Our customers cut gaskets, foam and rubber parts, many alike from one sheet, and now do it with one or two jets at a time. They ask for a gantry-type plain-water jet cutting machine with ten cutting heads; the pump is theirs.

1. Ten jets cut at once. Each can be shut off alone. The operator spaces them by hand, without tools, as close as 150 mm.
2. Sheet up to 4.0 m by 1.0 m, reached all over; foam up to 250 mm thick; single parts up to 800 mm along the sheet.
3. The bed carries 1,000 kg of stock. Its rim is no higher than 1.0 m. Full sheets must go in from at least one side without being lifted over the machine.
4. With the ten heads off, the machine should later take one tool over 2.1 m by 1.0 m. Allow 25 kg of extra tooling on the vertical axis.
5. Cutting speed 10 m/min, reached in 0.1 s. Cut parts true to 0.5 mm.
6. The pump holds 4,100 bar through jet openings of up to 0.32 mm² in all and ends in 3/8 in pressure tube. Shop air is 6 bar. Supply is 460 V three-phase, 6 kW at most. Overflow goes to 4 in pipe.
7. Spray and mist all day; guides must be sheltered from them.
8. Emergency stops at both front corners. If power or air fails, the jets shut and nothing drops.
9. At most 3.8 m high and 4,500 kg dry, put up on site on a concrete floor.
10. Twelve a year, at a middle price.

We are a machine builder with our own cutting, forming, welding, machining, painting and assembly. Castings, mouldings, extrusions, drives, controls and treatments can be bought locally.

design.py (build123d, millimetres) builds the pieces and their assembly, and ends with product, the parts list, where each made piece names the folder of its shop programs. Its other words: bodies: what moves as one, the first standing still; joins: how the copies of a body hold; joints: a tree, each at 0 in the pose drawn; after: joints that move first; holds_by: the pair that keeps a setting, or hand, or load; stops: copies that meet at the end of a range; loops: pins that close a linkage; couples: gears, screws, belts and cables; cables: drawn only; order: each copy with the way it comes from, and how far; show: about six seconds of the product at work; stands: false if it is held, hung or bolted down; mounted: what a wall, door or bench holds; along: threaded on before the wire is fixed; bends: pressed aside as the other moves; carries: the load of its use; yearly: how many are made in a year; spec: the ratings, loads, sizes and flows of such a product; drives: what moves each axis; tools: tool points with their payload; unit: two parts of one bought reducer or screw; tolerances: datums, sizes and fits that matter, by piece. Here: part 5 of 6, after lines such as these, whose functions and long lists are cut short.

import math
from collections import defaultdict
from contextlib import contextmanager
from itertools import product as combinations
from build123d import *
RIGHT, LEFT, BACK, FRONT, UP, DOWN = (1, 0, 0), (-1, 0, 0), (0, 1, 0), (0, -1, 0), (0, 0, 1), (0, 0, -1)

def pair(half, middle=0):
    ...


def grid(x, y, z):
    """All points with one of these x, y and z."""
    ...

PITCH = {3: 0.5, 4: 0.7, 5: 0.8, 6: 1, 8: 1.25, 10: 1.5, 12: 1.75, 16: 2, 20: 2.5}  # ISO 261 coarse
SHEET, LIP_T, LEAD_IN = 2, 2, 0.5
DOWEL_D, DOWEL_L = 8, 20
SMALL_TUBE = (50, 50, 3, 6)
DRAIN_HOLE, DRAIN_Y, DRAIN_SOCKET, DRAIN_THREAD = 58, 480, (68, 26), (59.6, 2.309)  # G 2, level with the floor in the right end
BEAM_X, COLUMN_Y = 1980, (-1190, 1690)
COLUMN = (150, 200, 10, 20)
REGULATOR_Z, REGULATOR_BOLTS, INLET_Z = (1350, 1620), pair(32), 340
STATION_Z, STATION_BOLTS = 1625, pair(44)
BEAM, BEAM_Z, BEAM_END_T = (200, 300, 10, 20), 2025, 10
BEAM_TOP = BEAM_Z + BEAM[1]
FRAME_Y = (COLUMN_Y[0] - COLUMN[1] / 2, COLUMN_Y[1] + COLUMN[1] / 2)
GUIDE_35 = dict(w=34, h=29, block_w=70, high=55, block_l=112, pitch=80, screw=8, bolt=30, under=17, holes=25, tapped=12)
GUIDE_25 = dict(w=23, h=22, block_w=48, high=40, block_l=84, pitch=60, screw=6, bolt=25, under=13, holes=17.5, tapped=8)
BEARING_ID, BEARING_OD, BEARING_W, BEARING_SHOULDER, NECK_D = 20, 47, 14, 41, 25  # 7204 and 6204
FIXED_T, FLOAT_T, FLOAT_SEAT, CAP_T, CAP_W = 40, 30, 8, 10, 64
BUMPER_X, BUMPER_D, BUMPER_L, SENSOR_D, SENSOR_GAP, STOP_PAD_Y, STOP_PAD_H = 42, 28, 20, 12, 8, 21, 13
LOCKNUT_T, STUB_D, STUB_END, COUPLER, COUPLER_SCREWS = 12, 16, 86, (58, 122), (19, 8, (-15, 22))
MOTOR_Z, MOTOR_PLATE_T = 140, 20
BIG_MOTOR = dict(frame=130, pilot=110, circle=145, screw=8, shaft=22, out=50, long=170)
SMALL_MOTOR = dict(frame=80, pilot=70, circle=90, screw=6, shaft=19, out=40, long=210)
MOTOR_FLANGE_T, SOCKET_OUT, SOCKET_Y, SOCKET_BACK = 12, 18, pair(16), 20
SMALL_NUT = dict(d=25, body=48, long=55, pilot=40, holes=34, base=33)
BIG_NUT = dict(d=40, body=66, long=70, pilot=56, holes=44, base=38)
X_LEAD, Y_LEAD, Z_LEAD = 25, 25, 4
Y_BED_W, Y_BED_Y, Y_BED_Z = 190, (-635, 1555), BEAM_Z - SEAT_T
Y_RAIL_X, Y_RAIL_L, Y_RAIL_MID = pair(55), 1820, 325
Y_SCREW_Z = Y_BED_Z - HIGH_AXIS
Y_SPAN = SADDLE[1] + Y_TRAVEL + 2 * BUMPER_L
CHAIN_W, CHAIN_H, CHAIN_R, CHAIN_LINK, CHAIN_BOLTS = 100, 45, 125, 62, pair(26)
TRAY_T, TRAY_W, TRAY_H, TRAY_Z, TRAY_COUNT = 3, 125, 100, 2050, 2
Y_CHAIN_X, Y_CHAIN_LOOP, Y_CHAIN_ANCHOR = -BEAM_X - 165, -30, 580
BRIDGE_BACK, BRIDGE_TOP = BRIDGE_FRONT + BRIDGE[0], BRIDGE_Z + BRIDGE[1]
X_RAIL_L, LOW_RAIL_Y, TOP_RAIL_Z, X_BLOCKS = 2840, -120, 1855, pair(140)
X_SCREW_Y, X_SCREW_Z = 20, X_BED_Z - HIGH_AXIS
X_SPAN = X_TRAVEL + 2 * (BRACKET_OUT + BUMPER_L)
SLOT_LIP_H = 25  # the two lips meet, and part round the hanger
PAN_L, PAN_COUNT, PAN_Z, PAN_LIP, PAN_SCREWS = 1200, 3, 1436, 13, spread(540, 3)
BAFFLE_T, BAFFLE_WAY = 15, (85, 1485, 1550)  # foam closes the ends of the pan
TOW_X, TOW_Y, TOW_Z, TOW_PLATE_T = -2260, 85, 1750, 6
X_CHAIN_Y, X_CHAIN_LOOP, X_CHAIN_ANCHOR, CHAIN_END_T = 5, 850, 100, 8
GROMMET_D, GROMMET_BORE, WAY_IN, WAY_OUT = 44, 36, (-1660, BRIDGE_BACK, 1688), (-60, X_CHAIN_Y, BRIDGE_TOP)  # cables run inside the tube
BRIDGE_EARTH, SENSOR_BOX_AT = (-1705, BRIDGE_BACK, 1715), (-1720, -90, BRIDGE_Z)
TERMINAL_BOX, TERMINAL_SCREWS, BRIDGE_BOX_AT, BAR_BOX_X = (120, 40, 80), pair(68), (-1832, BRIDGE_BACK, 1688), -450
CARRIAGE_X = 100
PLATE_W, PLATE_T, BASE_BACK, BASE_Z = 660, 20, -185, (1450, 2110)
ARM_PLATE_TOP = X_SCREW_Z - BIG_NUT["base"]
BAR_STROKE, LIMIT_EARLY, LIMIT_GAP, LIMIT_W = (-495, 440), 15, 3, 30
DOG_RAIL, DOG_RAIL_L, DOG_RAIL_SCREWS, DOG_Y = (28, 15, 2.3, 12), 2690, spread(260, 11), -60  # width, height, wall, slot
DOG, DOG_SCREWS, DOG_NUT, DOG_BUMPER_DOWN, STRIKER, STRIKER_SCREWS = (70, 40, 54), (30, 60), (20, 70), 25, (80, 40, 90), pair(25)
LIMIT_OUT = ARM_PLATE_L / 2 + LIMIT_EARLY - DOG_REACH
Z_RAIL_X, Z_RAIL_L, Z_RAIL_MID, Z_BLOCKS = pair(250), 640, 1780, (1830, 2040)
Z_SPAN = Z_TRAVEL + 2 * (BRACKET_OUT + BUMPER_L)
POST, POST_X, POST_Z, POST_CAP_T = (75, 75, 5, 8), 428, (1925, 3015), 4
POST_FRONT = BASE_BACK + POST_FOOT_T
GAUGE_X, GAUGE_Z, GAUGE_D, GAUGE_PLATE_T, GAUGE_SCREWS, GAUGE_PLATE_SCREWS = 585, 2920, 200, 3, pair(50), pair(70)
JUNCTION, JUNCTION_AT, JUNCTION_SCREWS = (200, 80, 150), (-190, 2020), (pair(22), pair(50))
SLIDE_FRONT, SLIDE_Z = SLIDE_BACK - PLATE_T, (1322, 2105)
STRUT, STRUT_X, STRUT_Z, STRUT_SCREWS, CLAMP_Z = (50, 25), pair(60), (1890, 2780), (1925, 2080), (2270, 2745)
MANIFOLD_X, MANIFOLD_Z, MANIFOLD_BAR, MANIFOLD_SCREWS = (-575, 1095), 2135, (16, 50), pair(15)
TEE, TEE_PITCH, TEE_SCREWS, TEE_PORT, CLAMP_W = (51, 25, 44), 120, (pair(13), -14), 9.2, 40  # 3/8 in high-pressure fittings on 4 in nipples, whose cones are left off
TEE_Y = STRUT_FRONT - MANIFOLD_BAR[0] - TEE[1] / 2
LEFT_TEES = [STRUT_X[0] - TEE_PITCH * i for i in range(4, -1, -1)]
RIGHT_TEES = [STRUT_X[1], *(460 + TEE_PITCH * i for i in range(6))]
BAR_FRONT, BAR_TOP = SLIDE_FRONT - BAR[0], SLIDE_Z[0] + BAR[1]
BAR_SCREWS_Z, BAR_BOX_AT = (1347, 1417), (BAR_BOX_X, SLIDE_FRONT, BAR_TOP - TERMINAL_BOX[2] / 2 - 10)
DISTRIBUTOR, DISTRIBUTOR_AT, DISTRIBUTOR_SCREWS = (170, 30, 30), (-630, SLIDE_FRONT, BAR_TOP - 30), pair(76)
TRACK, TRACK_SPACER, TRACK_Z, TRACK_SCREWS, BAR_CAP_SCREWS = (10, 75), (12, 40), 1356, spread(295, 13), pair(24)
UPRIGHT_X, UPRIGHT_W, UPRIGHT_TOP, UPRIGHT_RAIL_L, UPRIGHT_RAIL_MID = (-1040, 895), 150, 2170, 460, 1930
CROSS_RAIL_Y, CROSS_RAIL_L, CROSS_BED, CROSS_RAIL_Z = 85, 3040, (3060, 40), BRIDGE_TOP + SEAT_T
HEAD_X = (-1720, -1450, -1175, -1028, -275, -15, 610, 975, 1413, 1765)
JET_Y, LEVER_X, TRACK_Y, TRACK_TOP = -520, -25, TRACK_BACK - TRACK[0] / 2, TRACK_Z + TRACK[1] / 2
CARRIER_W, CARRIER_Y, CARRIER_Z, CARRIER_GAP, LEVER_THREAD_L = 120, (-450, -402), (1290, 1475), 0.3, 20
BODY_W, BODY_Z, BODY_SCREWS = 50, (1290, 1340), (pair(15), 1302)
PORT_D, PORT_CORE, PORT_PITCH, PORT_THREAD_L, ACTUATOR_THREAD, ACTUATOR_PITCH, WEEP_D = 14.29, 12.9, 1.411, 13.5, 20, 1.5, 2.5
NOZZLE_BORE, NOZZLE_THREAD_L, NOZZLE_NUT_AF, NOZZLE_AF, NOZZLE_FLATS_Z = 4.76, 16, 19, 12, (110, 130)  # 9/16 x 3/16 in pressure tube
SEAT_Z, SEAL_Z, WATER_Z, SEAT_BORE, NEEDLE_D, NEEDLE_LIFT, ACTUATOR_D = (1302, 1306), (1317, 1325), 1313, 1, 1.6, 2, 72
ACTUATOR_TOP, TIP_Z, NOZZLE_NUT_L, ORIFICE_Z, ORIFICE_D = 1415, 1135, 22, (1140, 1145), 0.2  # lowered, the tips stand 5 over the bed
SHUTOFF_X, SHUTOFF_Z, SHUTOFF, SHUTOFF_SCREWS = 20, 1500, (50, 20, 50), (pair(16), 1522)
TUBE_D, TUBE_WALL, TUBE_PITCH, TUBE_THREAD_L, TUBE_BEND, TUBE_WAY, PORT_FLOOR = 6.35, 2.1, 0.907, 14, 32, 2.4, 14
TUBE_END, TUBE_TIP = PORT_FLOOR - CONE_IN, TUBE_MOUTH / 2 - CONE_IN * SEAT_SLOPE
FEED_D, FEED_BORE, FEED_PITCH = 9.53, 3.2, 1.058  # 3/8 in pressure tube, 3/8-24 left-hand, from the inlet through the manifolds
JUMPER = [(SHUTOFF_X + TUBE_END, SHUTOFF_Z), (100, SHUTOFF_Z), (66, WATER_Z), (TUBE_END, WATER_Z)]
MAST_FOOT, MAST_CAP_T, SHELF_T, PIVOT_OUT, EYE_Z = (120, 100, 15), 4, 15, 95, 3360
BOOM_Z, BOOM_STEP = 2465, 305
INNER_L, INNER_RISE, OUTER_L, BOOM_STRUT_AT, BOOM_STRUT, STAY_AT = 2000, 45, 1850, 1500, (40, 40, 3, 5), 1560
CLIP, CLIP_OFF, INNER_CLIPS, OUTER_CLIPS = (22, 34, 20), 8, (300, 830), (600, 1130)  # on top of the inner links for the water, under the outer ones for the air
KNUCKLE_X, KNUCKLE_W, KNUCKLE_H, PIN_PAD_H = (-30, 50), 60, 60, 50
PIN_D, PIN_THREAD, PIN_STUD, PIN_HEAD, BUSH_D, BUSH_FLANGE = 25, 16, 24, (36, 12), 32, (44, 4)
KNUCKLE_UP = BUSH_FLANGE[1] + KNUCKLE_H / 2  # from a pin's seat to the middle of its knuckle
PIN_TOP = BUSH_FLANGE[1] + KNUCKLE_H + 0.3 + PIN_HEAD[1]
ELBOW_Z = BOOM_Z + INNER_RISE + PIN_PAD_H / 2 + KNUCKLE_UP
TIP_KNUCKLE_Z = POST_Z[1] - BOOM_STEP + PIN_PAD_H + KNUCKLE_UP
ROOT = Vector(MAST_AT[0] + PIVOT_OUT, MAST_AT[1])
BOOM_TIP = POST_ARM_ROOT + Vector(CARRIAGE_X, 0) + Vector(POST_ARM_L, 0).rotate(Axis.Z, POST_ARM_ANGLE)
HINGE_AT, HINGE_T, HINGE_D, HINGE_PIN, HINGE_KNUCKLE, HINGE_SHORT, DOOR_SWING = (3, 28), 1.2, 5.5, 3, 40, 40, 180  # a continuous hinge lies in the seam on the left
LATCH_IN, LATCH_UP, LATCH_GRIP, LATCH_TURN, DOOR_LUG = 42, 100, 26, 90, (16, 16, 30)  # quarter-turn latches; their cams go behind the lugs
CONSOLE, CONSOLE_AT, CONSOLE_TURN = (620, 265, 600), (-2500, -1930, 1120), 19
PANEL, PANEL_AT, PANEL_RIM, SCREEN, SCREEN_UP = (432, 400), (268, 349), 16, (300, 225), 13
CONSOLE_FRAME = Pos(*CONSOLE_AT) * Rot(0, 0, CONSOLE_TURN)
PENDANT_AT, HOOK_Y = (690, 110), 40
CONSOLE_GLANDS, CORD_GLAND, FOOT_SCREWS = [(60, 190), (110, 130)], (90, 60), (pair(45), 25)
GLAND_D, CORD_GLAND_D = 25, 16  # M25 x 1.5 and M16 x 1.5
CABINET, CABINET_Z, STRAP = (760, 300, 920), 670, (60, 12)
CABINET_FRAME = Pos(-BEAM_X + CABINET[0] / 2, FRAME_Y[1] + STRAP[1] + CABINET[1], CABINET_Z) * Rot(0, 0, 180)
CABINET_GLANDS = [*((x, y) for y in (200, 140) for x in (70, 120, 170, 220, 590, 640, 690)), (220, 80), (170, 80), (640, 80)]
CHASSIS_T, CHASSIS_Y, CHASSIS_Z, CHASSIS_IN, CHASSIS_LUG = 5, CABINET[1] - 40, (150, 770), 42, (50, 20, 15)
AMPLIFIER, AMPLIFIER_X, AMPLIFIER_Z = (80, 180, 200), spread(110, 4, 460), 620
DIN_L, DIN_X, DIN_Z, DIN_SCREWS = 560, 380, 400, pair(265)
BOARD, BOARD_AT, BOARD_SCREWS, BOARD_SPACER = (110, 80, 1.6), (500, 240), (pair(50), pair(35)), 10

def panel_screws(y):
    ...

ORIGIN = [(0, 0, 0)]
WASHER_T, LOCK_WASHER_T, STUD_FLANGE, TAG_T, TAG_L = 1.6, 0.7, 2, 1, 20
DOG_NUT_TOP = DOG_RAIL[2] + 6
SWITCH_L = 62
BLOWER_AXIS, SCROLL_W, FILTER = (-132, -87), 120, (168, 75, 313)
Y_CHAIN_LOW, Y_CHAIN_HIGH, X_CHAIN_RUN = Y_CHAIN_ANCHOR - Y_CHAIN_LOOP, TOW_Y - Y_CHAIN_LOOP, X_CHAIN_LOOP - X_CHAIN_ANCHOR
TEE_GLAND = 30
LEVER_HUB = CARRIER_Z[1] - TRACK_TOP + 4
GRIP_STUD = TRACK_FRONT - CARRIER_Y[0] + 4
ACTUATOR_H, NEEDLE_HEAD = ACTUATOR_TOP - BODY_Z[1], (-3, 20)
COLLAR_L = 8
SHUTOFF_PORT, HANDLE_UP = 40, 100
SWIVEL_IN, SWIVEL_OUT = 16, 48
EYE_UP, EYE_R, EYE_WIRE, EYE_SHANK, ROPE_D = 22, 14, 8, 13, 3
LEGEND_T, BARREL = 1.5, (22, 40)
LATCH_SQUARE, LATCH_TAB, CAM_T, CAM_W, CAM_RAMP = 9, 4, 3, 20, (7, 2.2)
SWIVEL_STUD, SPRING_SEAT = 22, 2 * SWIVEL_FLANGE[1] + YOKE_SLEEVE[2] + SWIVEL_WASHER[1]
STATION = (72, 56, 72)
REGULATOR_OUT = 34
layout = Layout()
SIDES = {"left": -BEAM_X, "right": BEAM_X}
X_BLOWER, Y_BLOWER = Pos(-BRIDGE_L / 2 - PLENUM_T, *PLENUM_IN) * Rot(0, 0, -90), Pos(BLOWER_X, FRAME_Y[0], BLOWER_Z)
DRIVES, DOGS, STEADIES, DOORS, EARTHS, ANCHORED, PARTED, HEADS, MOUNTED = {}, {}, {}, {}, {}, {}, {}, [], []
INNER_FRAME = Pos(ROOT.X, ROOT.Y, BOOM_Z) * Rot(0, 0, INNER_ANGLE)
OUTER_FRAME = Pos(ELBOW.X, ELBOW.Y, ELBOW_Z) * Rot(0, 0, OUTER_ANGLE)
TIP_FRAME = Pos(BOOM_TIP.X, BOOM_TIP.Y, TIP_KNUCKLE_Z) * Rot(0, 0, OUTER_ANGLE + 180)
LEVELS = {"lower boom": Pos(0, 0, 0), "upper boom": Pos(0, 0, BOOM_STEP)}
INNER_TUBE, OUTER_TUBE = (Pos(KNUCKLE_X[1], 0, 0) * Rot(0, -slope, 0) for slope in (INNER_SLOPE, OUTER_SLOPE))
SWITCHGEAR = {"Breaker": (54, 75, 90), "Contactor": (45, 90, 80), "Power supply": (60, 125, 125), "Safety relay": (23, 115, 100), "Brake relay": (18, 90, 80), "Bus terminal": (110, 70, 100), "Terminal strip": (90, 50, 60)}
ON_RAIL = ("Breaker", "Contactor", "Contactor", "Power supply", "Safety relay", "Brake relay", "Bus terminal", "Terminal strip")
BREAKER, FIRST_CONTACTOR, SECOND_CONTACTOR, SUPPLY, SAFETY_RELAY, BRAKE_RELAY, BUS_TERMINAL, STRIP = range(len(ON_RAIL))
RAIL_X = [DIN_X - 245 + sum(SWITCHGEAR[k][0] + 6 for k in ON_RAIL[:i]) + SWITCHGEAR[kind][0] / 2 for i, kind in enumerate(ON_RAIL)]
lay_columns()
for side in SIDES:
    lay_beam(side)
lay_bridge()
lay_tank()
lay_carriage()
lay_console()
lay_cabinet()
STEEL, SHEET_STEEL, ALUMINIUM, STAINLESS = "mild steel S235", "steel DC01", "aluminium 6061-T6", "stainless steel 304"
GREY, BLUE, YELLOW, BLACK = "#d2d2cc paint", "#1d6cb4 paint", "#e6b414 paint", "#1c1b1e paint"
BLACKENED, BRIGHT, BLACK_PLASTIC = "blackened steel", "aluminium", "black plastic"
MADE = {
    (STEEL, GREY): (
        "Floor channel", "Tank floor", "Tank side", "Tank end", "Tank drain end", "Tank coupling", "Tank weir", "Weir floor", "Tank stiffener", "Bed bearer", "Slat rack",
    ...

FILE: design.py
SAME_SHAPE = {"Console pad": "Pin pad", "Elbow pad": "Pin pad", "Mast boss": "Stay boss"}


def threads(male, d, points, way, length, pitch=None):
    return [{"male": male, "d": d, "pitch": pitch or PITCH[d], "from": list(p), "to": list(Vector(p) + Vector(way) * length)} for p in points]


def bought(name, finish, grams, *tapped, **more):
    return {"bought": name, "finish": finish, "grams": grams, **({"threads": sum(tapped, [])} if tapped else {}), **more}


def guide_pieces(axis, guide, size, length, kg_per_m, block_grams):
    name = f"linear guide size {size}, rail {length} long with blocks"
    holes = grid(pair(guide["holes"]), pair(guide["holes"]), guide["high"])
    return {
        f"{axis} rail": bought(name, "steel", round(kg_per_m * length)),
        f"{axis} block": bought(name, "steel", block_grams, threads(False, guide["screw"], holes, DOWN, guide["tapped"])),
    }


def screw_pieces(axis, nut, lead, length, kg_per_m, nut_grams):
    name = f"ball screw {nut['d']} x {lead} with preloaded double nut, {length} between bearings"
    return {
        f"{axis} ball screw": bought(name, BLACKENED, round(kg_per_m * length), threads(True, BEARING_ID, [(0, 0, FIXED_T)], UP, LOCKNUT_T + 3, 1)),
        f"{axis} ball nut": bought(name, BLACKENED, nut_grams),
    }


def blower_piece(hand):
    turn = "left" if hand < 0 else "right"
    return bought(f"centrifugal blower 460 V 3-phase 90 W, {turn}-hand", BLACK, 4200, threads(False, 8, [(hand * FILTER[2], *BLOWER_AXIS)], (-hand, 0, 0), 20))


def chain_piece(links, grams, *bracket):
    ends = [threads(False, 6, grid(bracket[0], CHAIN_BOLTS, bracket[1]), UP, CHAIN_END_T)] if bracket else []
    return bought(f"cable drag chain {CHAIN_W} x {CHAIN_H} with steel end brackets, {links} links", BLACK_PLASTIC, grams, *ends, material="PA6")


def coupler_piece(motor, grams):
    tapped = threads(False, 6, grid(COUPLER_SCREWS[0], -0.75, COUPLER_SCREWS[2]), FRONT, 18)
    return bought(f"clamping disc coupling {STUB_D} to {motor['shaft']}, 25 Nm", BRIGHT, grams, tapped)


def pipe_ports(sides):
    return sum((threads(False, FEED_D, [(side * TEE_PORT, 0, 0)], (side, 0, 0), TEE_GLAND, FEED_PITCH) for side in sides), [])


def nipple_piece(pitch):
    length = pitch - 2 * TEE_PORT
    ends = threads(True, FEED_D, ORIGIN, UP, TEE_GLAND + 2, FEED_PITCH) + threads(True, FEED_D, [(0, 0, length)], DOWN, TEE_GLAND + 2, FEED_PITCH)
    return bought(f"coned and threaded nipple 3/8 in x {length:.0f}, 4100 bar", "stainless steel", round(0.5 * length), ends, material="stainless steel 316")


def hinge_pieces(name, size):
    length = size[2] - HINGE_SHORT
    parts = (("hinge leaf", "frame leaf", GREY, 0.22), ("door leaf", "door leaf", GREY, 0.22), ("hinge pin", "loose pin", "stainless steel", 0.056))
    return {f"{name} {piece}": bought(f"{part} of a weld-on continuous steel hinge, {length} long", finish, round(grams * length), material=STAINLESS if "pin" in piece else SHEET_STEEL) for piece, part, finish, grams in parts}


def operator_piece(name, finish, grams=40):
    return bought(name, finish, grams, threads(True, BARREL[0], [(0, 0, -BARREL[1])], UP, BARREL[1], 1.5))


BIG_SERVO, SMALL_SERVO = "AC servo motor 130 frame 1.5 kW 7.2 Nm with absolute encoder", "AC servo motor 80 frame 1 kW 3.2 Nm with absolute encoder and 4.5 Nm brake"
ACTUATOR = "air actuator with 63 mm piston, 1450 N closing spring and 1.6 mm needle, for a 4100 bar on/off valve"
SHUTOFF_VALVE, LATCH = "needle shutoff valve 1/4 in, 4100 bar, 60 degree seats, 1/4-28 left-hand collars, collet gland on the inlet", "quarter-turn latch 22 mm with slotted insert"
PANEL_PC, PENDANT, STOP_STATION = "panel PC 15 in with keypad, 24 V 60 W", "hand pendant with emergency stop and magnet", "emergency stop station, two contacts"
GAUGE, WATER_SWIVEL, AIR_FILTER = "pressure gauge 200 mm, 5500 bar", "high-pressure swivel 3/8 in with gauge port, 4100 bar", "air filter cartridge with foam sleeve and end cap"
THRUST_BEARING, RADIAL_BEARING = "angular contact ball bearing 7204, sealed", "deep groove ball bearing 6204, sealed"
WET, HANDLE_SEAT = dict(material="stainless steel 316"), [(0, 0, HANDLE_UP - 10)]

BOUGHT = {
    "Grout": bought("epoxy machine grout", "#8a7648 paint", 7000),
    **{f"{name} bedding": bought("pourable epoxy resin for machine bedding", "#55565a plastic", grams) for name, grams in (("Y", 2300), ("X", 4500), ("Web", 1300), ("Cross", 600))},
    "Drain socket": bought("weld-on half socket G 2", GREY, 170, threads(False, DRAIN_THREAD[0], ORIGIN, UP, DRAIN_SOCKET[1], DRAIN_THREAD[1]), material=STEEL),
    "Drain plug": bought("square-head plug R 2", "stainless steel", 380, threads(True, DRAIN_THREAD[0], [(0, 0, 6)], UP, DRAIN_SOCKET[1] - 2, DRAIN_THREAD[1]), **WET),
    "Honeycomb panel": bought("stainless honeycomb cutting bed panel", "#242222 paint", 12000, material=STAINLESS),
    **guide_pieces("Y", GUIDE_35, 35, Y_RAIL_L, 6.3, 1450),
    **guide_pieces("X", GUIDE_35, 35, X_RAIL_L, 6.3, 1450),
    **guide_pieces("Z", GUIDE_25, 25, Z_RAIL_L, 3.2, 510),
    **guide_pieces("Steady", GUIDE_25, 25, UPRIGHT_RAIL_L, 3.2, 510),
    **guide_pieces("Cross", GUIDE_25, 25, CROSS_RAIL_L, 3.2, 510),
    **screw_pieces("Y", SMALL_NUT, Y_LEAD, Y_SPAN, 3.6, 1900),
    **screw_pieces("X", BIG_NUT, X_LEAD, X_SPAN, 9.2, 4000),
    **screw_pieces("Z", SMALL_NUT, Z_LEAD, Z_SPAN, 4, 1900),
    "Thrust bearing outer ring": bought(THRUST_BEARING, "steel", 65),
    "Thrust bearing inner ring": bought(THRUST_BEARING, "steel", 45),
    "Radial bearing outer ring": bought(RADIAL_BEARING, "steel", 62),
    "Radial bearing inner ring": bought(RADIAL_BEARING, "steel", 44),
    "Locknut": bought("precision locknut M20 x 1", BLACKENED, 45, threads(False, BEARING_ID, ORIGIN, UP, LOCKNUT_T, 1)),
    "Circlip": bought("circlip DIN 471 20 x 1.2", BLACKENED, 1.5, material="spring steel", flexible=True),
    "Coupler": coupler_piece(BIG_MOTOR, 330),
    "Z coupler": coupler_piece(SMALL_MOTOR, 340),
    "Servo motor": bought(BIG_SERVO, BLACK, 7200),
    "Servo shaft": bought(BIG_SERVO, "steel", 310),
    "Z servo motor": bought(SMALL_SERVO, BLACK, 4400),
    "Z servo shaft": bought(SMALL_SERVO, "steel", 210),
    "Bumper": bought(f"polyurethane rubber buffer {BUMPER_D} x {BUMPER_L}, 90 Shore A, with M8 stud", "black rubber", 22, threads(True, 8, ORIGIN, DOWN, 10)),
    "Stop pad": bought(f"hardened rest button M8, {STOP_PAD_H} high", BLACKENED, 19, threads(True, 8, ORIGIN, DOWN, 10)),
    "Dog rail": bought(f"C rail 28 x 15, {DOG_RAIL_L} long", "zinc steel", 3200, material=STEEL),

    "Dog nut": bought("sliding nut for C rail 28 x 15, two M8", "zinc steel", 55, threads(False, 8, grid(DOG_SCREWS, 0, 0.5), UP, DOG_NUT_TOP - 0.5), material=STEEL),
    "Limit switch": bought("inductive proximity sensor M12, flush, range 6 mm on steel and aluminium, 24 V", "steel", 30, threads(True, SENSOR_D, [(0, 0, SENSOR_GAP - BUMPER_L)], UP, SWITCH_L, 1)),
    "Sensor nut": {"bought": "ISO4035 M12x1"},
    "Y blower": blower_piece(-1),
    "X blower": blower_piece(1),
    "Blower filter": bought(AIR_FILTER, "#44202a plastic", 500),
    "Filter cap": bought(AIR_FILTER, "zinc steel", 150),
    "Y chain run": chain_piece(17, 600, -Y_CHAIN_LOW, 0),
    "Y chain bend": chain_piece(17, 450, -Y_CHAIN_HIGH, 2 * CHAIN_R - CHAIN_END_T),
    "X chain": chain_piece(30, 1900),
    "X chain end": chain_piece(30, 50, 0, 0),
    "Grommet": bought("rubber grommet 44 for a 10 mm wall", "black rubber", 12),
    "X slot lip": bought(f"rubber strip NBR {SLOT_LIP_H} x {LIP_T}", "black rubber", 185, material="rubber NBR"),
    "X apron lip": bought(f"rubber strip NBR 50 x {LIP_T}", "black rubber", 470, material="rubber NBR"),
    "Terminal box": bought("terminal box IP66 with keyed plugs", BLACK_PLASTIC, 350),
    "Air distributor": bought("push-in air distributor, two 10 mm inlets, ten 6 mm outlets", BLACK_PLASTIC, 220),
    "Earth stud": bought("weld-on earth stud M6 x 14 with 16 mm flange", "stainless steel", 6, threads(True, 6, [(0, 0, STUD_FLANGE)], UP, 14)),
    "Lock washer": bought("toothed lock washer DIN 6798 A 6.4 for earth", "stainless steel", 0.4, material=STAINLESS),
    "Ring terminal": bought("crimp ring terminal M6, 6 mm2", "zinc steel", 2, material="copper"),
    "Dowel": {"bought": f"ISO2338 {DOWEL_D}x{DOWEL_L}"},
    "Junction box": bought("die-cast terminal box IP66 with keyed plugs", BLACK, 1500, threads(False, 6, grid(JUNCTION_SCREWS[0], 0, JUNCTION_SCREWS[1]), BACK, 12)),
    "Gauge": bought(GAUGE, BLACK_PLASTIC, 2200, threads(False, 6, grid(0, GAUGE_SCREWS, 0), UP, 12)),
    "Gauge dial": bought(GAUGE, "#e4e4e4 paint", 100),
    "Pressure tee": bought("tee 3/8 in with a 1/4 in anti-vibration collet gland, 4100 bar", "stainless steel", 450, pipe_ports((-1, 1)), **WET),
    "Pressure elbow": bought("elbow 3/8 in with a 1/4 in anti-vibration collet gland, 4100 bar", "stainless steel", 410, pipe_ports((1,)), **WET),
    "Feed elbow": bought("elbow 3/8 in with an anti-vibration collet gland, 4100 bar", "stainless steel", 420, pipe_ports((1,)), **WET),
    "Inlet tee": bought("tee 3/8 in with glands, 4100 bar", "stainless steel", 460, pipe_ports((-1, 1)), **WET),
    "Nipple": nipple_piece(TEE_PITCH),
    "Long nipple": nipple_piece(RIGHT_TEES[1] - RIGHT_TEES[0]),
    "Tube clamp": bought("tube clamp 3/8 in", BRIGHT, 100),
    "Boom clip": bought("one-screw tube clip for 9.5 to 10 mm", BLACK_PLASTIC, 12, material="PA6"),
    "Clamp lever": bought("cam clamp lever with M10 screw body and thrust pin, 2500 N past centre", "stainless steel", 260, threads(True, 10, [(0, 0, LEVER_HUB)], DOWN, LEVER_THREAD_L)),
    "Head grip": bought("knurled knob 40 with brass-tipped stainless M8 stud", BLACK_PLASTIC, 40, threads(True, 8, [(0, 0, 2)], UP, GRIP_STUD - 2)),
    "Valve actuator": bought(ACTUATOR, "#3a3638 paint", 750, threads(True, ACTUATOR_THREAD, [(0, 0, -10)], UP, 16, ACTUATOR_PITCH), threads(False, 10, [(0, 0, ACTUATOR_H)], DOWN, 9, 1)),
    "Valve needle": bought(ACTUATOR, "stainless steel", 6),
    "Needle seal": bought("high-pressure needle seal 1.6 x 8 x 8, UHMW-PE with O-ring", "white plastic", 1),
    "Valve seat": bought("on/off valve seat with 59 degree cones, hardened stainless", "stainless steel", 5, **WET),
    "Orifice": bought(f"sapphire orifice {ORIFICE_D} in its 59 degree cone holder", "stainless steel", 4, **WET),
    "Solenoid": bought("3/2 air solenoid valve 24 V 3 W", BRIGHT, 90, threads(True, 10, [(0, 0, -7)], UP, 10, 1)),
    "Tube gland": bought("gland 9/16-18 UNF and collar 1/4-28 left-hand, 4100 bar", "stainless steel", 20, threads(True, PORT_D, [(0, 0, -8)], UP, 10, PORT_PITCH), threads(False, TUBE_D, [(0, 0, -8)], UP, COLLAR_L, TUBE_PITCH), **WET),
    "Shutoff valve": bought(SHUTOFF_VALVE, "stainless steel", 450, threads(False, TUBE_D, [(PORT_FLOOR, 0, 0)], RIGHT, COLLAR_L + 3, TUBE_PITCH), threads(True, 6, HANDLE_SEAT, UP, 13), **WET),
    "Shutoff handle": bought(SHUTOFF_VALVE, "#14246e paint", 40, threads(False, 6, HANDLE_SEAT, UP, 14)),
    "Swivel": bought(WATER_SWIVEL, "stainless steel", 150, threads(True, 10, ORIGIN, DOWN, 11)),
    "Swivel head": bought(WATER_SWIVEL, "stainless steel", 180),
    "Eye bolt": bought("eye bolt DIN 580 M8", "zinc steel", 60, threads(True, 8, ORIGIN, DOWN, EYE_SHANK)),
    "Turnbuckle": bought("turnbuckle M8, eye and eye", "zinc steel", 240),
    "Stay strop": bought("wire rope 3 mm with two clipped loops, short", "zinc steel", 15),
    "Stay rope": bought("wire rope 3 mm with two clipped loops, long", "zinc steel", 70),
    "Panel PC": bought(PANEL_PC, "#c9bcbc paint", 6500, threads(False, 5, [(x - PANEL_AT[0], 0, z - PANEL_AT[1]) for x, _, z in panel_screws(0)], FRONT, 8)),
    "Panel keypad": bought(PANEL_PC, "#6a646c plastic", 100),
    "Panel screen": bought(PANEL_PC, "#ecdcea plastic", 170),
    "Stop button": operator_piece("emergency stop button 22 mm, two contacts", "red plastic", 80),
    "Green button": operator_piece("push button 22 mm, green", "#2f8f72 plastic"),
    "Blue button": operator_piece("push button 22 mm, blue", "#3a4c9c plastic"),
    "Red button": operator_piece("push button 22 mm, red", "red plastic"),
    "Selector": operator_piece("selector switch 22 mm", BLACK_PLASTIC),
    "Feed knob": operator_piece("feed override potentiometer 22 mm", BLACK_PLASTIC),
    "USB socket": operator_piece("USB panel socket 22 mm", "#b8b8b8 plastic"),
    "Main switch": operator_piece("padlockable door-coupling handle with interlock for a main switch, 22 mm", "red plastic", 60),
    "Switch body": bought("main switch 3-pole 500 V 25 A, base mounting, with shaft, earth terminal and shrouds", "#8a8c90 plastic", 260),
    **hinge_pieces("Console", CONSOLE),
    **hinge_pieces("Cabinet", CABINET),
    "Latch housing": bought(LATCH, "chrome", 42, threads(True, BARREL[0], ORIGIN, DOWN, 20, 1.5)),
    "Latch insert": bought(LATCH, "chrome", 32, threads(False, 6, [(0, 0, 0.2 - LATCH_GRIP - CAM_T)], UP, 12)),
    "Latch cam": bought("cam for a quarter-turn latch, reach 30", "zinc steel", 18, material=STEEL),
    "Shoulder screw": bought("shoulder screw ISO 7379 20 x 60, M16", BLACKENED, 255, threads(True, PIN_THREAD, ORIGIN, DOWN, SWIVEL_STUD), material="alloy steel 42CrMo4"),
    "Swivel bush": bought("flanged bronze bush 20 x 23 x 21.5", "bronze", 22, material="phosphor bronze"),
    "Friction washer": bought("hardened thrust washer 20 x 40 x 3", BLACKENED, 22),
    "Disc spring": bought("disc spring DIN 2093 B 40, free height 2.65, 2100 N as fitted", BLACKENED, 11, material="spring steel"),
    "Legend plate": bought("legend plate 22 mm", "#3c3c40 plastic", 2),
    "Stop plate": bought("yellow backing plate 22 mm", "yellow plastic", 4),
    "Panel nut": bought("ring nut M22 x 1.5", BLACK_PLASTIC, 3, threads(False, BARREL[0], ORIGIN, DOWN, 6, 1.5)),
    "Cable gland": bought("cable gland M25", BLACK_PLASTIC, 18, threads(True, GLAND_D, ORIGIN, DOWN, 8, 1.5)),
    "Shared gland": bought("cable gland M25 with a three-hole insert for 4 to 6 mm", BLACK_PLASTIC, 20, threads(True, GLAND_D, ORIGIN, DOWN, 8, 1.5)),
    "Cord gland": bought("cable gland M16", BLACK_PLASTIC, 8, threads(True, CORD_GLAND_D, ORIGIN, DOWN, 8, 1.5)),
    "Keyboard": bought("compact keyboard", "#d8d6cc plastic", 450),
    "Pendant": bought(PENDANT, "#2a2c36 plastic", 300),
    "Pendant head": bought(PENDANT, "yellow plastic", 80),
    "Pendant stop": bought(PENDANT, "red plastic", 20),
    "Stop station": bought(STOP_STATION, "yellow plastic", 180),
    "Station stop": bought(STOP_STATION, "red plastic", 20),
    "Air regulator": bought("air filter regulator 1/2 in with gauge", "#6c6a68 paint", 550),
    "Servo amplifier": bought("servo amplifier 460 V 6 A, 18 A peak, with safe torque off", "#404246 plastic", 2700),
    "Top-hat rail": bought("DIN rail 35 x 7.5", "zinc steel", 190),
    "Breaker": bought("circuit breaker 3-pole 20 A", "white plastic", 380),
    "Contactor": bought("contactor 3-pole 25 A, 24 V coil", "#8a8c90 plastic", 420),
    "Power supply": bought("power supply 460 V to 24 V 10 A", BRIGHT, 900),
    "Safety relay": bought("two-channel safety relay 24 V", "yellow plastic", 200),
    "Brake relay": bought("force-guided relay 24 V 6 A with suppressor, for the Z brake", "#8a8c90 plastic", 90),
    "Bus terminal": bought("fieldbus coupler with 16 inputs and 16 outputs", "#d8d6cc plastic", 350),
    "Terminal strip": bought("terminal blocks with fuses and earth bar", "#8a8c90 plastic", 200),
    "Board spacer": bought("hex spacer M3 x 10, male and female", "brass", 2, threads(True, 3, ORIGIN, DOWN, 5), threads(False, 3, [(0, 0, BOARD_SPACER)], DOWN, 7)),
}

# Threads between made pieces, and fine threads
MADE_THREADS = {
    "Valve body": threads(False, PORT_D, [(0, 0, BODY_Z[0] - TRACK_Z)], UP, PORT_THREAD_L, PORT_PITCH),
    "Nozzle tube": threads(True, PORT_D, ORIGIN, UP, NOZZLE_THREAD_L, PORT_PITCH) + threads(True, PORT_D, [(0, 0, SEAT_Z[0] - ORIFICE_Z[1])], DOWN, NOZZLE_THREAD_L, PORT_PITCH),
    "Nozzle nut": threads(False, PORT_D, [(0, 0, NOZZLE_NUT_L)], DOWN, PORT_THREAD_L, PORT_PITCH),
    "Jumper tube": threads(True, TUBE_D, [(x, 0, z - TRACK_Z) for x, z in (JUMPER[0], JUMPER[-1])], RIGHT, TUBE_THREAD_L, TUBE_PITCH),
    "Pivot pin": threads(True, PIN_THREAD, [(0, 0, -PIN_STUD)], UP, PIN_STUD - 4),
    "Mast shelf": threads(False, PIN_THREAD, [(PIVOT_OUT, 0, 0)], DOWN, SHELF_T),
    **{pad: threads(False, PIN_THREAD, [(0, 0, PIN_PAD_H / 2)], DOWN, 28) for pad in ("Pin pad", "Elbow pad", "Console pad")},
}

SPLASHED = ("Cap screw M5x16", "Cap screw M5x30", "Cap screw M6x60", "Cap screw M6x70", "Countersunk screw M6x35")  # on heads and track: A2

PIECES = {
    **{
        name: {"folder": SAME_SHAPE.get(name, name).lower().replace(" ", "_"), "material": material, "finish": finish, **({"threads": MADE_THREADS[name]} if name in MADE_THREADS else {})}
        for (material, finish), names in MADE.items()
        for name in names
    },
    **BOUGHT,
    **{name: {"bought": standard, **({"material": STAINLESS, "finish": "stainless steel"} if name in SPLASHED else {})} for name, standard in layout.standard.items()},
}


def copies(name, shape):
    return [place * shape for place in layout.places[name]]


# ---------------------------------------------------------------- tubes, hoses and cables


def cable(d, finish, *runs):
    """Runs are (body, points). A point is a place, or (place, direction); else it heads between its neighbours."""
    stops = [(body, *(p if isinstance(p, tuple) and len(p) == 2 else (p, None))) for body, points in runs for p in points]
    places = [Vector(place) for _, place, _ in stops]
    legs = [(b - a).normalized() for a, b in zip(places, places[1:])]
    ways = [legs[0], *(a + b for a, b in zip(legs, legs[1:])), legs[-1]]
    through = [[body, [round(v, 1) for v in place], [round(v, 3) for v in Vector(way or usual).normalized()]] for (body, _, way), place, usual in zip(stops, places, ways)]
    return {"d": d, "finish": finish, "through": through}


def bent(corners, radius):
    """Straight lengths with a bend of this radius at each corner."""
    corners = [Vector(corner) for corner in corners]
    legs = [(b - a).normalized() for a, b in zip(corners, corners[1:])]
    points = [(corners[0], legs[0])]
    for corner, before, after in zip(corners[1:], legs, legs[1:]):
        back = radius * math.tan(math.radians(before.get_angle(after)) / 2)
        points += [(corner - before * back, before), (corner + after * back, after)]
    return [*points, (corners[-1], legs[-1])]


def within(frame, points):
    """The same points, given in a frame."""
    place = lambda p: (frame * Pos(*p)).position
    return [(place(p[0]), place(p[1]) - frame.position) if isinstance(p, tuple) and len(p) == 2 else place(p) for p in points]


PRESSURE_TUBE, AIR_HOSE, ORANGE, CORD, CONDUIT, EARTH_WIRE = "stainless steel", "black plastic", "#d8541e plastic", "black rubber", "#66686a plastic", "#8aa832 plastic"
POWER_D, ENCODER_D, CONTROL_D, BLOWER_D, SENSORS_D, LEAD_D, CONDUIT_D, HOSE_D = 12, 9, 10, 9, 9, 4, 16, 10
GLAND_IN = 12  # how far a pressure tube's end lies from the middle of its fitting

# Whips, one to a head, are bent to rest at half the Z stroke
# (height of the loop's top, x of its left and right sides, x where it comes down, height of the level run)
WHIPS = [
    (3205, -770, -380, -395, 1830), (3220, -550, -170, -245, 1818), (3220, -515, -155, -220, 1788), (3220, -430, -90, -125, 1803), (3200, 140, 620, 615, 1775),
    (3235, 290, 750, 655, 1762), (3205, 350, 890, 835, 1790), (3255, 435, 1110, 1040, 1775), (3230, 520, 1200, 1245, 1785), (3205, 675, 1295, 1295, 1800),
]  # fmt: skip
WHIP_Y, WHIP_KINK_Z, WHIP_LEVEL = (-400, -425), 2600, 150


def whip(n):
    top, left, right, down, level = WHIPS[n]
    tee, inlet = CARRIAGE_X + (LEFT_TEES[:-1] + RIGHT_TEES[1:])[n], CARRIAGE_X + HEAD_X[n] + SHUTOFF_X - TUBE_END
    drop = inlet - 72
    loop = [
        *bent([(tee, TEE_Y, MANIFOLD_Z + GLAND_IN), (tee, TEE_Y, WHIP_KINK_Z), (tee - WHIP_LEVEL, WHIP_Y[0], WHIP_KINK_Z)], TUBE_BEND),
        ((left, WHIP_Y[0], top - 350), UP),
        (((left + right) / 2, sum(WHIP_Y) / 2, top), RIGHT),
    ]
    run = bent([(right, WHIP_Y[1], top - 350), (down, WHIP_Y[1], level), (drop, JET_Y, level), (drop, JET_Y, SHUTOFF_Z), (inlet, JET_Y, SHUTOFF_Z)], TUBE_BEND)
    return cable(TUBE_D, PRESSURE_TUBE, ("carriage", loop[:-2]), ("slide", loop[-2:] + run[:-3]), (f"head {n + 1}", run[-3:]))


def boom_lines(name, strut_x, regulator_z, bow):
    """From the rear left column: water through the swivels to a manifold, and air beside it to the bar."""
    level = LEVELS[name]
    inner, outer, tip = level * INNER_FRAME, level * OUTER_FRAME, level * TIP_FRAME
    low, high = (PIN_TOP - KNUCKLE_UP + z for z in (SWIVEL_IN, SWIVEL_OUT))
    rise, root_z, tip_z = TIP_KNUCKLE_Z - ELBOW_Z, inner.position.Z, tip.position.Z
    tee, riser_x = Vector(-BEAM_X - COLUMN[0] / 2 - TEE[1] / 2, COLUMN_Y[1], INLET_Z), -BEAM_X - BEAM[0] / 2 - 10
    upper, over = name == "upper boom", lambda x: rise * (x - KNUCKLE_X[1]) / (OUTER_L - 2 * KNUCKLE_X[1]) + SMALL_TUBE[1] / 2 + 5
    clipped = SMALL_TUBE[1] / 2 + CLIP[2] / 2
    on_inner = lambda x, y: (INNER_TUBE * Pos(x, y, clipped)).position
    under_outer = lambda x, y: (OUTER_TUBE * Pos(x, y, -clipped)).position
    start = [tee + Vector(0, TEE_PORT, 0), tee + Vector(0, 86, 0), (riser_x, 1776, 700)] if upper else [tee + Vector(0, 0, GLAND_IN), tee + Vector(0, 0, 160), (riser_x, 1762, 700)]
    riser = [*start, (riser_x, start[-1][1], root_z - 120), (riser_x + 40, 1830, root_z + low), (ROOT.X, 1830, root_z + low), (ROOT.X, ROOT.Y + 14, root_z + low)]
    x, elbow = CARRIAGE_X + strut_x, (INNER_L, 0, ELBOW_Z - BOOM_Z + low)
    feed = [(BOOM_TIP.X, BOOM_TIP.Y - 14, tip_z + low), (BOOM_TIP.X, BOOM_TIP.Y - 90, tip_z + low), (x, TEE_Y, tip_z + low - 150 * upper), (x, TEE_Y, MANIFOLD_Z + GLAND_IN)]
    air_out = (-BEAM_X - COLUMN[0] / 2 - REGULATOR_OUT, COLUMN_Y[1] - 24, regulator_z + 5)
    aside = 14 * upper
    air_in = (CARRIAGE_X + DISTRIBUTOR_AT[0] + (-62 if upper else 62), SLIDE_FRONT + DISTRIBUTOR[1] / 2, DISTRIBUTOR_AT[2] + DISTRIBUTOR[2] / 2)
    return [
        cable(FEED_D, PRESSURE_TUBE, ("frame", bent(riser, 45))),
        cable(FEED_D, PRESSURE_TUBE, ("inner boom", within(inner, bent([(30, 0, high), (120, 0, high), on_inner(220, CLIP_OFF), on_inner(950, CLIP_OFF), on_inner(1250, 34), on_inner(1640, 34), (elbow[0] - 110, 0, elbow[2]), (elbow[0] - 14, 0, elbow[2])], 60)))),
        cable(FEED_D, PRESSURE_TUBE, (name, within(outer, bent([(30, 0, high), (120, 0, high), (420, 12, over(420)), (OUTER_L - 300, 12, over(OUTER_L - 300)), (OUTER_L - 120, 0, rise + high), (OUTER_L - 30, 0, rise + high)], 60)))),
        cable(FEED_D, PRESSURE_TUBE, ("carriage", bent(feed, 45))),
        cable(
            HOSE_D,
            AIR_HOSE,
            ("frame", [(air_out, FRONT), ((air_out[0] - 70, air_out[1] - 45, air_out[2] + 15), (-1, 0, 0.25)), ((bow, 1690, (air_out[2] + root_z) / 2 - 130), UP), ((-2060, 1830, root_z + 15), (1, 0, 0.6)), ((ROOT.X, 1815, root_z + 55), RIGHT)]),
            ("inner boom", within(inner, [(150, 10, 75), ((400, -34, 25), RIGHT), ((INNER_L - 300, -34, INNER_RISE), RIGHT), (INNER_L - 90, -75, INNER_RISE - 30)])),
            (name, within(outer, [(170, -60, -30), *((under_outer(x, -CLIP_OFF), OUTER_TUBE.x_axis.direction) for x in (420, 1300)), under_outer(1560, -48), (OUTER_L - 20, -62, rise)])),
            ("carriage", [((70 + aside, 10, tip_z - 250), DOWN), ((-40 + aside, -80, 2350), DOWN), ((-230, -115, 2125 + aside), LEFT), (-480, -160, 2085 + aside), ((-580 - aside, -200, 2000), DOWN)]),
            ("slide", [((-430, -240, 1935 - aside), RIGHT), ((-250 - aside, -245, 1790), DOWN), ((-250 - aside, -255, 1590), DOWN), ((air_in[0] + 70, -275, 1495 + aside), LEFT), (air_in, DOWN)]),
        ),
    ]


def socket(name, which):
    """The end of a cable at a motor: 0 is power, 1 the encoder; on Z, 0 is the encoder, 1 power and brake."""
    motor = DRIVES[name]["motor"]
    return within(DRIVES[name]["frame"], [((motor["frame"] / 2 + SOCKET_OUT, SOCKET_Y[which], MOTOR_Z + motor["long"] - SOCKET_BACK), DOWN)])


def switch_tail(name, far):
    frame = DRIVES[name]["frame"] * (Pos(0, 0, -DRIVES[name]["length"]) * Rot(0, 180, 0) if far else Location())
    return within(frame, [((-BUMPER_X, 0, SWITCH_L + SENSOR_GAP - BUMPER_L), UP)])


def backward(points):
    return [(p[0], -Vector(p[1])) if isinstance(p, tuple) and len(p) == 2 else p for p in points[::-1]]


def from_cabinet(gland, source, aside=(0, 0)):
    """From an amplifier (0 to 3), or the top (x, z) or front (x, y, z) of a device on the rail, out through a gland in the top."""
    x, y = (at + off for at, off in zip(CABINET_GLANDS[gland], aside))
    if isinstance(source, int):
        start = [((AMPLIFIER_X[source], y - 50, AMPLIFIER_Z + AMPLIFIER[2] / 2), UP), ((AMPLIFIER_X[source] + x) / 2, y - 25, AMPLIFIER_Z + 190)]
    elif len(source) == 3:
        start = [(source, FRONT), ((source[0] - 130, 70, DIN_Z + 15), LEFT), ((x, 110, AMPLIFIER_Z), UP)]
    else:
        lane = AMPLIFIER_X[0] - 90 if x < CABINET[0] / 2 else AMPLIFIER_X[-1] + 65
        side = math.copysign(1, lane - source[0])
        under = [((source[0] + 35 * side, 215, DIN_Z + 88), (side, 0, 0)), ((lane - 45 * side, 215, DIN_Z + 90), (side, 0, 0))] if abs(lane - source[0]) > 90 else []
        start = [((source[0], 225, source[1]), UP), *under, ((lane, 205, DIN_Z + 140), UP), ((lane, y, AMPLIFIER_Z + 110), UP)]
    return within(CABINET_FRAME, [*start, ((x, y, CABINET[2] - 15), UP), ((x, y, CABINET[2] + 35), UP)])


BUS, TERMINALS = (RAIL_X[BUS_TERMINAL], DIN_Z + 50), (RAIL_X[STRIP], DIN_Z + 30)
BUS_FRONT, TERMINALS_FRONT = ((RAIL_X[k], CHASSIS_Y - SWITCHGEAR[ON_RAIL[k]][1], DIN_Z) for k in (BUS_TERMINAL, STRIP))


def through_y_chain(lane, start, layer=0):
    """Up the rear left corner, along the tray, round the chain and down beside the tow post."""
    inset = CHAIN_H / 2 + layer
    x, low, high = Y_CHAIN_X + lane, TRAY_Z + inset, TRAY_Z + 2 * CHAIN_R - inset
    rise = [*start, (x - 40, 1830 + layer, 1830), (x - 5, 1740 + layer, 2040 + layer), ((x, Y_BED_Y[1], low), FRONT)]
    bend = [((x, Y_CHAIN_LOOP, low), FRONT), ((x, Y_CHAIN_LOOP - CHAIN_R + inset, TRAY_Z + CHAIN_R), UP), ((x, Y_CHAIN_LOOP, high), BACK), ((x, TOW_Y + 25, high), BACK)]
    return [("frame", rise), ("bridge", [*bend, (x - 95, 260, 2180 - layer), ((x - 105, 455 - layer, 1985), DOWN), (x - 90, 270, 1785 + layer)])]


def through_x_chain(lane):
    """Through the bridge tube, round the chain, and in a loop to the junction box."""
    y, low, high = X_CHAIN_Y + lane, BRIDGE_TOP + CHAIN_H / 2, BRIDGE_TOP + 2 * CHAIN_R - CHAIN_H / 2
    x, back, z = WAY_IN[0], WAY_IN[1], WAY_IN[2] + lane
    inside = [(-2080, 235, 1720 + lane), ((-1770, 235, z), RIGHT), ((x, back + 10, z), FRONT), ((x, back - 20, z), FRONT), ((x + 120, y, 1690), RIGHT), ((WAY_OUT[0] - 80, y, 1690), RIGHT), ((WAY_OUT[0], y, BRIDGE_TOP - 15), UP), ((WAY_OUT[0], y, BRIDGE_TOP + 5), UP), (WAY_OUT[0] + 70, y, low + 35)]
    bend = [((X_CHAIN_ANCHOR + 20, y, low), RIGHT), ((X_CHAIN_LOOP, y, low), RIGHT), ((X_CHAIN_LOOP + CHAIN_R - CHAIN_H / 2, y, BRIDGE_TOP + CHAIN_R), UP), ((X_CHAIN_LOOP, y, high), LEFT)]
    box = (CARRIAGE_X + JUNCTION_AT[0] - JUNCTION[0] / 2, BASE_BACK + JUNCTION[1] / 2, JUNCTION_AT[1] + 45 + 2 * lane)
    loop = [((CARRIAGE_X - 20, y, high), LEFT), (-300, y, 1940 + lane), ((-470 - 2 * lane, y - 55, 1965), (0, -1, 0.8)), (-340, -125, 2030 + 2.5 * lane), (box, RIGHT)]
    return [("bridge", inside + bend), ("carriage", loop)]


def over_to_the_right(lane, start):
    """Up the corner and along the back of the rear tie."""
    z = BEAM_TOP + 8 + lane
    return [*start, (-2215, 1850 + lane / 2, 1800), ((-2150, 1800 + lane / 2, 2150), UP), ((-2020, FRAME_Y[1] + 12, z), RIGHT), ((BEAM_X + 75, FRAME_Y[1] + 12, z), RIGHT)]


def head_lines(n):
    """Air from the distributor and the solenoid's lead from the box, along the bar's top."""
    x, left = CARRIAGE_X + HEAD_X[n], HEAD_X[n] < DISTRIBUTOR_AT[0]
    lane, way = SLIDE_FRONT - 8 - 6.5 * (n if left else len(HEAD_X) - 1 - n), LEFT if left else RIGHT
    lines = []
    for d, finish, source, size, up, out, port in ((6, AIR_HOSE, DISTRIBUTOR_AT, DISTRIBUTOR, 3.5, 20, 12), (LEAD_D, CORD, BAR_BOX_AT, TERMINAL_BOX, 9.5, 10, 28)):
        start = (CARRIAGE_X + source[0] + 10 * n - 45, SLIDE_FRONT + out, source[2] + size[2] / 2)
        along = [(start, UP), (start[0] + 25 * way[0], SLIDE_FRONT - 5, BAR_TOP + 35), ((start[0] + 80 * way[0], lane, BAR_TOP + up), way)]
        reach = x - 55 - 75 * way[0]
        along += [((reach, lane, BAR_TOP + up), way)] if (reach - along[-1][0][0]) * way[0] > 30 else []
        over = [((x - 55, CARRIER_Y[1] + 10, CARRIER_Z[1] + out), FRONT), ((x - 55, CARRIER_Y[0], CARRIER_Z[1] + out - 3), FRONT), (x - 62, JET_Y + 22, ACTUATOR_TOP + port + 12), ((x - 21, JET_Y, ACTUATOR_TOP + port), RIGHT)]
        lines.append(cable(d, finish, ("slide", along), (f"head {n + 1}", over)))
    return lines


def y_switch_lead(side, far):
    wall, tail = SIDES[side] + BEAM[0] / 2 + LEAD_D, switch_tail(f"y {side}", far)
    end = tail[0][0]
    route = [(end.X + 25, end.Y - 35, Y_SCREW_Z), (wall + 10, end.Y - 20, 1975), ((wall, end.Y + 120, BEAM_Z + 15), BACK), ((wall, 1560, BEAM_Z + 15), BACK)] if far else [(end.X + 5, end.Y + 35, Y_SCREW_Z - 30), ((end.X + 46, end.Y + 45, Y_SCREW_Z - 45), RIGHT), (wall + 10, end.Y + 45, Y_SCREW_Z - 15), (wall + 15, 1420, BEAM_Z), ((wall, 1560, BEAM_Z + 25), BACK)]
    if side == "left":
        feed = [*from_cabinet(3, BUS, (3 if far else -3, 0)), (wall + 25, 1800, 1850 + 20 * far)]
    else:
        feed = [*over_to_the_right(32 + 5 * far, from_cabinet(11, BUS, (3 if far else -3, 3))), ((wall + 45, 1770, 2290), DOWN), (wall + 25, 1700, 2120)]
    return cable(LEAD_D, CORD, ("frame", feed + backward(tail + route)))


def console_gland(at):
    return within(CONSOLE_FRAME, [((*at, -45), UP), ((*at, 20), UP)])


def to_the_door(name, lane, end):
    """A service loop: up the box beside the hinge, then across onto the door, and on to the end."""
    door = DOORS[name]
    box = [((45 + lane, 110, 130), UP), ((45 + lane, 150, 300), UP)]
    leaf = [((45 + lane, 105, 450), (1, -1, 0)), *end]
    return (door["on"], within(door["frame"], box)), (f"{name.lower()} door", within(door["frame"], leaf))


def panel_socket(n):
    x, z = PANEL_AT[0] - 120 + 30 * n, 400
    return [((x - 30, 110, z + 40), RIGHT), ((x, 70, z), FRONT)]


def pendant_cord():
    """From the pendant to the panel PC; its spare length hangs in a hank."""
    hanging = [(-2446, 935), (-2325, 782), (-2205, 735), (-2235, 610), (-2120, 541), (-1985, 528), (-1965, 580), (-1990, 712), (-2040, 700), (-2010, 548), (-1962, 563), (-1989, 722), (-1975, 890)]
    pendant = within(CONSOLE_FRAME, [((PENDANT_AT[0], HOOK_Y - 17, PENDANT_AT[1] - 100), DOWN)])
    hank = [(x, -1850 + 2 * i, z) for i, (x, z) in enumerate(hanging)][::-1]
    return cable(5, CORD, ("console", [*pendant, *hank, *console_gland(CORD_GLAND)]), *to_the_door("Console", 45, panel_socket(2)))


def console_conduit(n, gland, source, d):
    """Along the left beam's top, over the front tie, and in a hanging loop up into the console."""
    x = -2056 + 18 * n
    top = [*from_cabinet(gland, source), (-2180 + 18 * n, 1800, 1900), (-2125, 1680 - 20 * n, 2270), (-2085, 1570 - 20 * n, 2350), ((x, 1400, BEAM_TOP + 10), FRONT), ((x, -900, BEAM_TOP + 10), FRONT), (x, -1130, 2385), (x + 10, -1300, 2405), ((x + 40, -1345, 2310), DOWN)]
    down = [((-2060 - 17 * n, -1312, 2120), DOWN), ((-2062 - 17 * n, -1312, 1950), DOWN), (-2150 - 17 * n, -1400, 1560), ((-2325 - 12 * n, -1530, 1050), DOWN), (-2340 - 12 * n, -1550, 800), (-2400 - 10 * n, -1620, 690 + 20 * n)]
    end = console_gland(CONSOLE_GLANDS[n])
    return cable(d, CONDUIT, ("frame", top + down), ("console", [end[0][0] + Vector(22, 15, -230), *end]), *to_the_door("Console", 15 * n, panel_socket(n)))


def in_cabinet(d, *points):
    return cable(d, CORD, ("frame", within(CABINET_FRAME, points)))


def rail_link(d, a, b, under=False):
    """From one device on the top-hat rail to another."""
    sign = -1 if under else 1
    ends = [(RAIL_X[i] + off, 232, DIN_Z + sign * SWITCHGEAR[ON_RAIL[i]][2] / 2) for i, off in ((a, -8), (b, 8))]
    return in_cabinet(d, (ends[0], (0, 0, sign)), ((ends[0][0] + ends[1][0]) / 2, 232, DIN_Z + sign * 92), (ends[1], (0, 0, -sign)))


def blower_lead(frame, hand):
    return within(frame, [((-hand * 150, *BLOWER_AXIS), (hand, 0, 0))])


def sensor_socket(n):
    return Vector(SENSOR_BOX_AT) + Vector(45 - 22 * n, 0, -TERMINAL_BOX[1]), UP

def dog_lead(side):
    """Outward past the bearing block, so that it goes slack as the dog is slid out; the right one comes back along the pan."""
    x, top = DOGS[side]["x"], ARM_PLATE_TOP + LIMIT_GAP + SWITCH_L
    hand = math.copysign(1, x)
    x, out = x + hand * LIMIT_OUT, (hand, 0, 0)
    past = [((hand * 1440, DOG_Y - 6, top), out)]
    home = [(-1620, -75, 1515), sensor_socket(0)] if side == "left" else [(1490, 30, 1470), ((1350, 108, 1450), LEFT), ((-1660, 108, 1450), LEFT), (-1735, 0, 1460), sensor_socket(2)]
    return cable(LEAD_D, CORD, (f"{side} dog", [((x, DOG_Y, top), UP), ((x + hand * 30, DOG_Y, top + 14), out)]), ("bridge", past + home))


def earth_lead(body, name, points, frame=Location()):
    """Ends in the ring terminal of that name."""
    return cable(LEAD_D, EARTH_WIRE, (body, [*within(frame, points), *earth_end(name)]))


def door_earth(name):
    """From its own stud in the box to the door's, with slack for the swing."""
    door = DOORS[name]
    box = [*backward(earth_end(f"{name} strap")), *within(door["frame"], [((22, 85, 200), DOWN)])]
    return cable(LEAD_D, EARTH_WIRE, (door["on"], box), (f"{name.lower()} door", [*within(door["frame"], [((32, 35, 60), FRONT)]), *earth_end(f"{name} door")]))


def earth_end(name):
    return within(EARTHS[name], [((TAG_L, 0, 3), LEFT)])


def under_device(k, aside=0):
    return (RAIL_X[k] + aside, 232, DIN_Z - SWITCHGEAR[ON_RAIL[k]][2] / 2), DOWN


def operator_lead(at, to):
    return cable(3, CORD, ("console door", within(CONSOLE_FRAME, [((at[0], BARREL[1], at[1]), BACK), ((at[0] + to) / 2, 105, at[1] + 30), ((to, 70, max(at[1] + 20, 200)), FRONT)])))


BRIDGE_BOX, JUNCTION_TOP = Vector(BRIDGE_BOX_AT) + Vector(0, TERMINAL_BOX[1] / 2, 0), Vector(CARRIAGE_X + JUNCTION_AT[0], BASE_BACK + JUNCTION[1] / 2, JUNCTION_AT[1] + JUNCTION[2] / 2)
BAFFLE_X, BAFFLE_Y = (BAFFLE_T - PAN_L * PAN_COUNT) / 2, (BAFFLE_WAY[0] + BRIDGE_BACK) / 2

# Supply rails
#   460 V 3-phase, 20 A: mains cord, main switch, breaker, two contactors in series, four amplifiers (6 A, 18 A peak each)
#   460 V 3-phase, 1 A: breaker, fused terminals on the strip, three blowers (90 W each)
#   24 V, 10 A: power supply, fused terminals, to panel PC (2.5 A), contactor coils, bus terminal, amplifiers' logic, sensors; through the safety relay to ten solenoids (1.25 A); through the brake relay to the Z brake (0.5 A)
#   Earth: from the mains cord to the strip's bar, and on to a stud each on cabinet, door, column and tank; by a core of their cables to console, bridge, carriage, motors and blowers
#   The amplifiers lose 250 W, which the cabinet's 2.4 m2 of steel give off at 19 K over the room
# Drivers and inputs
#   Y left, Y right, X and Z motors: amplifiers 1 to 4, each by a 4 x 1.5 mm2 power cable and an encoder cable; the Z brake's pair lies in the Z power cable
#   Z brake: the brake relay's coil hangs on the safety relay and amplifier 4's brake output in series, so a stop, a fault or a power cut sets the brake; Z keeps its torque 0.2 s longer
#   Ten solenoids: the valve board, switched by the bus terminal; control cable through both chains, junction box, box on the bar, one lead each
#   Ten limit sensors: the bus terminal's inputs; Y by their own leads, the four of X by the box under the bridge and a 7 x 0.34 mm2 cable of its own, Z by the junction box
#   Three blowers: a 4 x 1.5 mm2 cable each; that of X goes by the box on the bridge's back, which holds 460 V and earth only
#   Stop buttons on console, pendant and right column: two channels to the safety relay, which drops both contactors, the amplifiers' torque, the brake relay, the water valves and the pump
#   Panel PC and its buttons: supply, fieldbus and stop circuit in the two conduits
# Water and air
#   Pump, inlet tee, two 3/8 in lines over the booms, two manifolds, and to each head a whip, shutoff valve, jumper, needle valve and orifice: 1.1 l/min a head at 4100 bar
#   Shop air, two regulators, hoses over the booms, distributor, solenoid, actuator; without air or current the needles are shut
# A head that is set more than 100 from its place gets a whip and leads to suit; cable ties are left out
CABLES = [
    *(whip(n) for n in range(len(HEAD_X))),
    *boom_lines("upper boom", STRUT_X[1], REGULATOR_Z[1], -2490),
    *boom_lines("lower boom", STRUT_X[0], REGULATOR_Z[0], -2390),
    cable(TUBE_D, PRESSURE_TUBE, ("carriage", bent([(BOOM_TIP.X + 14, BOOM_TIP.Y, TIP_KNUCKLE_Z + BOOM_STEP + PIN_TOP - KNUCKLE_UP + SWIVEL_IN), (CARRIAGE_X + GAUGE_X, -40, POST_Z[1] + 60), (CARRIAGE_X + GAUGE_X, -40, GAUGE_Z), (CARRIAGE_X + GAUGE_X, POST_FRONT + 22, GAUGE_Z)], TUBE_BEND))),
    # Servo power and encoder
    *(cable(d, CORD, ("frame", [*from_cabinet(1 + i, 0), (-1790 - 35 * i, 1835, 1790), (-1870, 1720, 1890 + 40 * (1 - i)), *socket("y left", i)])) for i, d in enumerate((POWER_D, ENCODER_D))),
    *(cable(d, ORANGE, ("frame", [*over_to_the_right(14 * i, from_cabinet(6 + 7 * i, 1)), (2135 + 15 * i, 1790, 2200), (2100, 1720, 1990 - 30 * i), *socket("y right", i)])) for i, d in enumerate((POWER_D, ENCODER_D))),
    *(cable(d, ORANGE, *through_y_chain(-27 + 12 * i, from_cabinet(5 + 7 * i, 2)), ("bridge", [(-2150, 190, 1690 - 25 * i), ((-1900, BAFFLE_Y, X_SCREW_Z - 16 + 32 * i), RIGHT), *socket("x", i)])) for i, d in enumerate((POWER_D, ENCODER_D))),
    *(cable(d, finish, *through_y_chain(-3 + 11.5 * i, from_cabinet(gland, source)), *through_x_chain(11.5 * (i - 1))) for i, (d, finish, gland, source) in enumerate(((ENCODER_D, CORD, 4, 3), (POWER_D, CORD, 9, 3), (CONTROL_D, CORD, 10, TERMINALS_FRONT)))),
    *(cable(d, CORD, ("carriage", [(JUNCTION_TOP + Vector(15 - 25 * i, 0, 0), UP), ((-75 - 25 * i, -170, 2400), UP), ((-25 - 10 * i, -215 + 20 * i, 2480 + 15 * i), RIGHT), *socket("z", 1 - i)])) for i, d in enumerate((POWER_D, ENCODER_D))),
    # Limit switches
    *(y_switch_lead(side, far) for side in SIDES for far in (False, True)),
    cable(SENSORS_D, CORD, *through_y_chain(30.5, from_cabinet(15, BUS), 11), ("bridge", [(-2110, 200, 1690), ((-1900, BAFFLE_Y, 1543), RIGHT), ((BAFFLE_X + 15, BAFFLE_Y, 1543), RIGHT), (-1745, 40, 1525), sensor_socket(4)])),
    cable(LEAD_D, CORD, ("bridge", [*switch_tail("x", False), (-1425, -45, 1490), ((-1500, -90, 1460), LEFT), ((-1640, -90, 1460), LEFT), sensor_socket(1)])),
    cable(LEAD_D, CORD, ("bridge", [*switch_tail("x", True), (1420, 85, 1490), ((1350, 116, 1450), LEFT), ((-1680, 116, 1450), LEFT), (-1750, 10, 1460), sensor_socket(3)])),
    *(dog_lead(side) for side in SIDES),
    cable(LEAD_D, CORD, ("carriage", [*switch_tail("z", False), ((168, -247, 2150), RIGHT), ((200, -247, 2150), RIGHT), (230, -195, 2150), (150, -150, 2150), (JUNCTION_TOP + Vector(90, 0, 0), DOWN)])),
    cable(LEAD_D, CORD, ("carriage", [*switch_tail("z", True), ((10, -240, 1425), LEFT), ((-30, -235, 1480), UP), ((-30, -235, 2100), UP), ((-35, -195, 2140), BACK), (JUNCTION_TOP + Vector(55, 15, 0), DOWN)])),
    # Blowers and the stop station
    cable(BLOWER_D, CORD, *through_y_chain(30.5, from_cabinet(14, TERMINALS)), ("bridge", [(-2080, 215, 1760), (BRIDGE_BOX + Vector(-50, 45, 90), RIGHT), (BRIDGE_BOX + Vector(0, 0, TERMINAL_BOX[2] / 2), DOWN)])),
    cable(BLOWER_D, CORD, ("bridge", [(BRIDGE_BOX + Vector(-35, 0, -TERMINAL_BOX[2] / 2), DOWN), (-1990, 230, 1450), (-2120, 260, 1370), *blower_lead(X_BLOWER, 1)])),
    cable(BLOWER_D, CORD, ("frame", [*from_cabinet(7, TERMINALS), (-1800, 1800, 1950), ((-1870, 1500, 2100), FRONT), ((-1870, -1100, 2100), FRONT), (-1770, -1350, 2060), *blower_lead(Pos(-BEAM_X, 0, 0) * Y_BLOWER, -1)])),
    cable(BLOWER_D, CORD, ("frame", [*over_to_the_right(43, from_cabinet(16, TERMINALS))[:-1], ((1700, FRAME_Y[1] + 12, BEAM_TOP + 51), RIGHT), (1830, 1700, 2420), (1870, 1200, 2250), (1870, -100, 2100), (1870, -1010, 2345), (1900, -1270, 2410), (2020, -1340, 2290), (2170, -1360, 2120), *blower_lead(Pos(BEAM_X, 0, 0) * Y_BLOWER, -1)])),
    cable(LEAD_D, CORD, ("frame", [*over_to_the_right(50, from_cabinet(3, (RAIL_X[SAFETY_RELAY], DIN_Z + 50), (0, 5))), ((2135, 1765, 2320), DOWN), ((2085, 1500, 2060), FRONT), ((2085, -1150, 2060), FRONT), (2040, -1305, 1850), ((BEAM_X + 15, FRAME_Y[0] - STATION[1] / 2, STATION_Z + STATION[2] / 2), DOWN)])),
    # Heads
    cable(CONTROL_D, CORD, ("carriage", [(JUNCTION_TOP + Vector(-JUNCTION[0] / 2, -15, -130), LEFT), (-330, -180, 2000), ((-490, -215, 1965), DOWN)]), ("slide", [((-390, -222, 1900), RIGHT), ((-248, -222, 1780), DOWN), ((-248, -235, 1580), DOWN), ((CARRIAGE_X + BAR_BOX_X + 52, SLIDE_FRONT + 28, BAR_BOX_AT[2] + TERMINAL_BOX[2] / 2), DOWN)])),
    *(line for n in range(len(HEAD_X)) for line in head_lines(n)),
    # Console
    console_conduit(0, 0, TERMINALS_FRONT, CONTROL_D),
    console_conduit(1, 8, BUS_FRONT, CONDUIT_D),
    pendant_cord(),
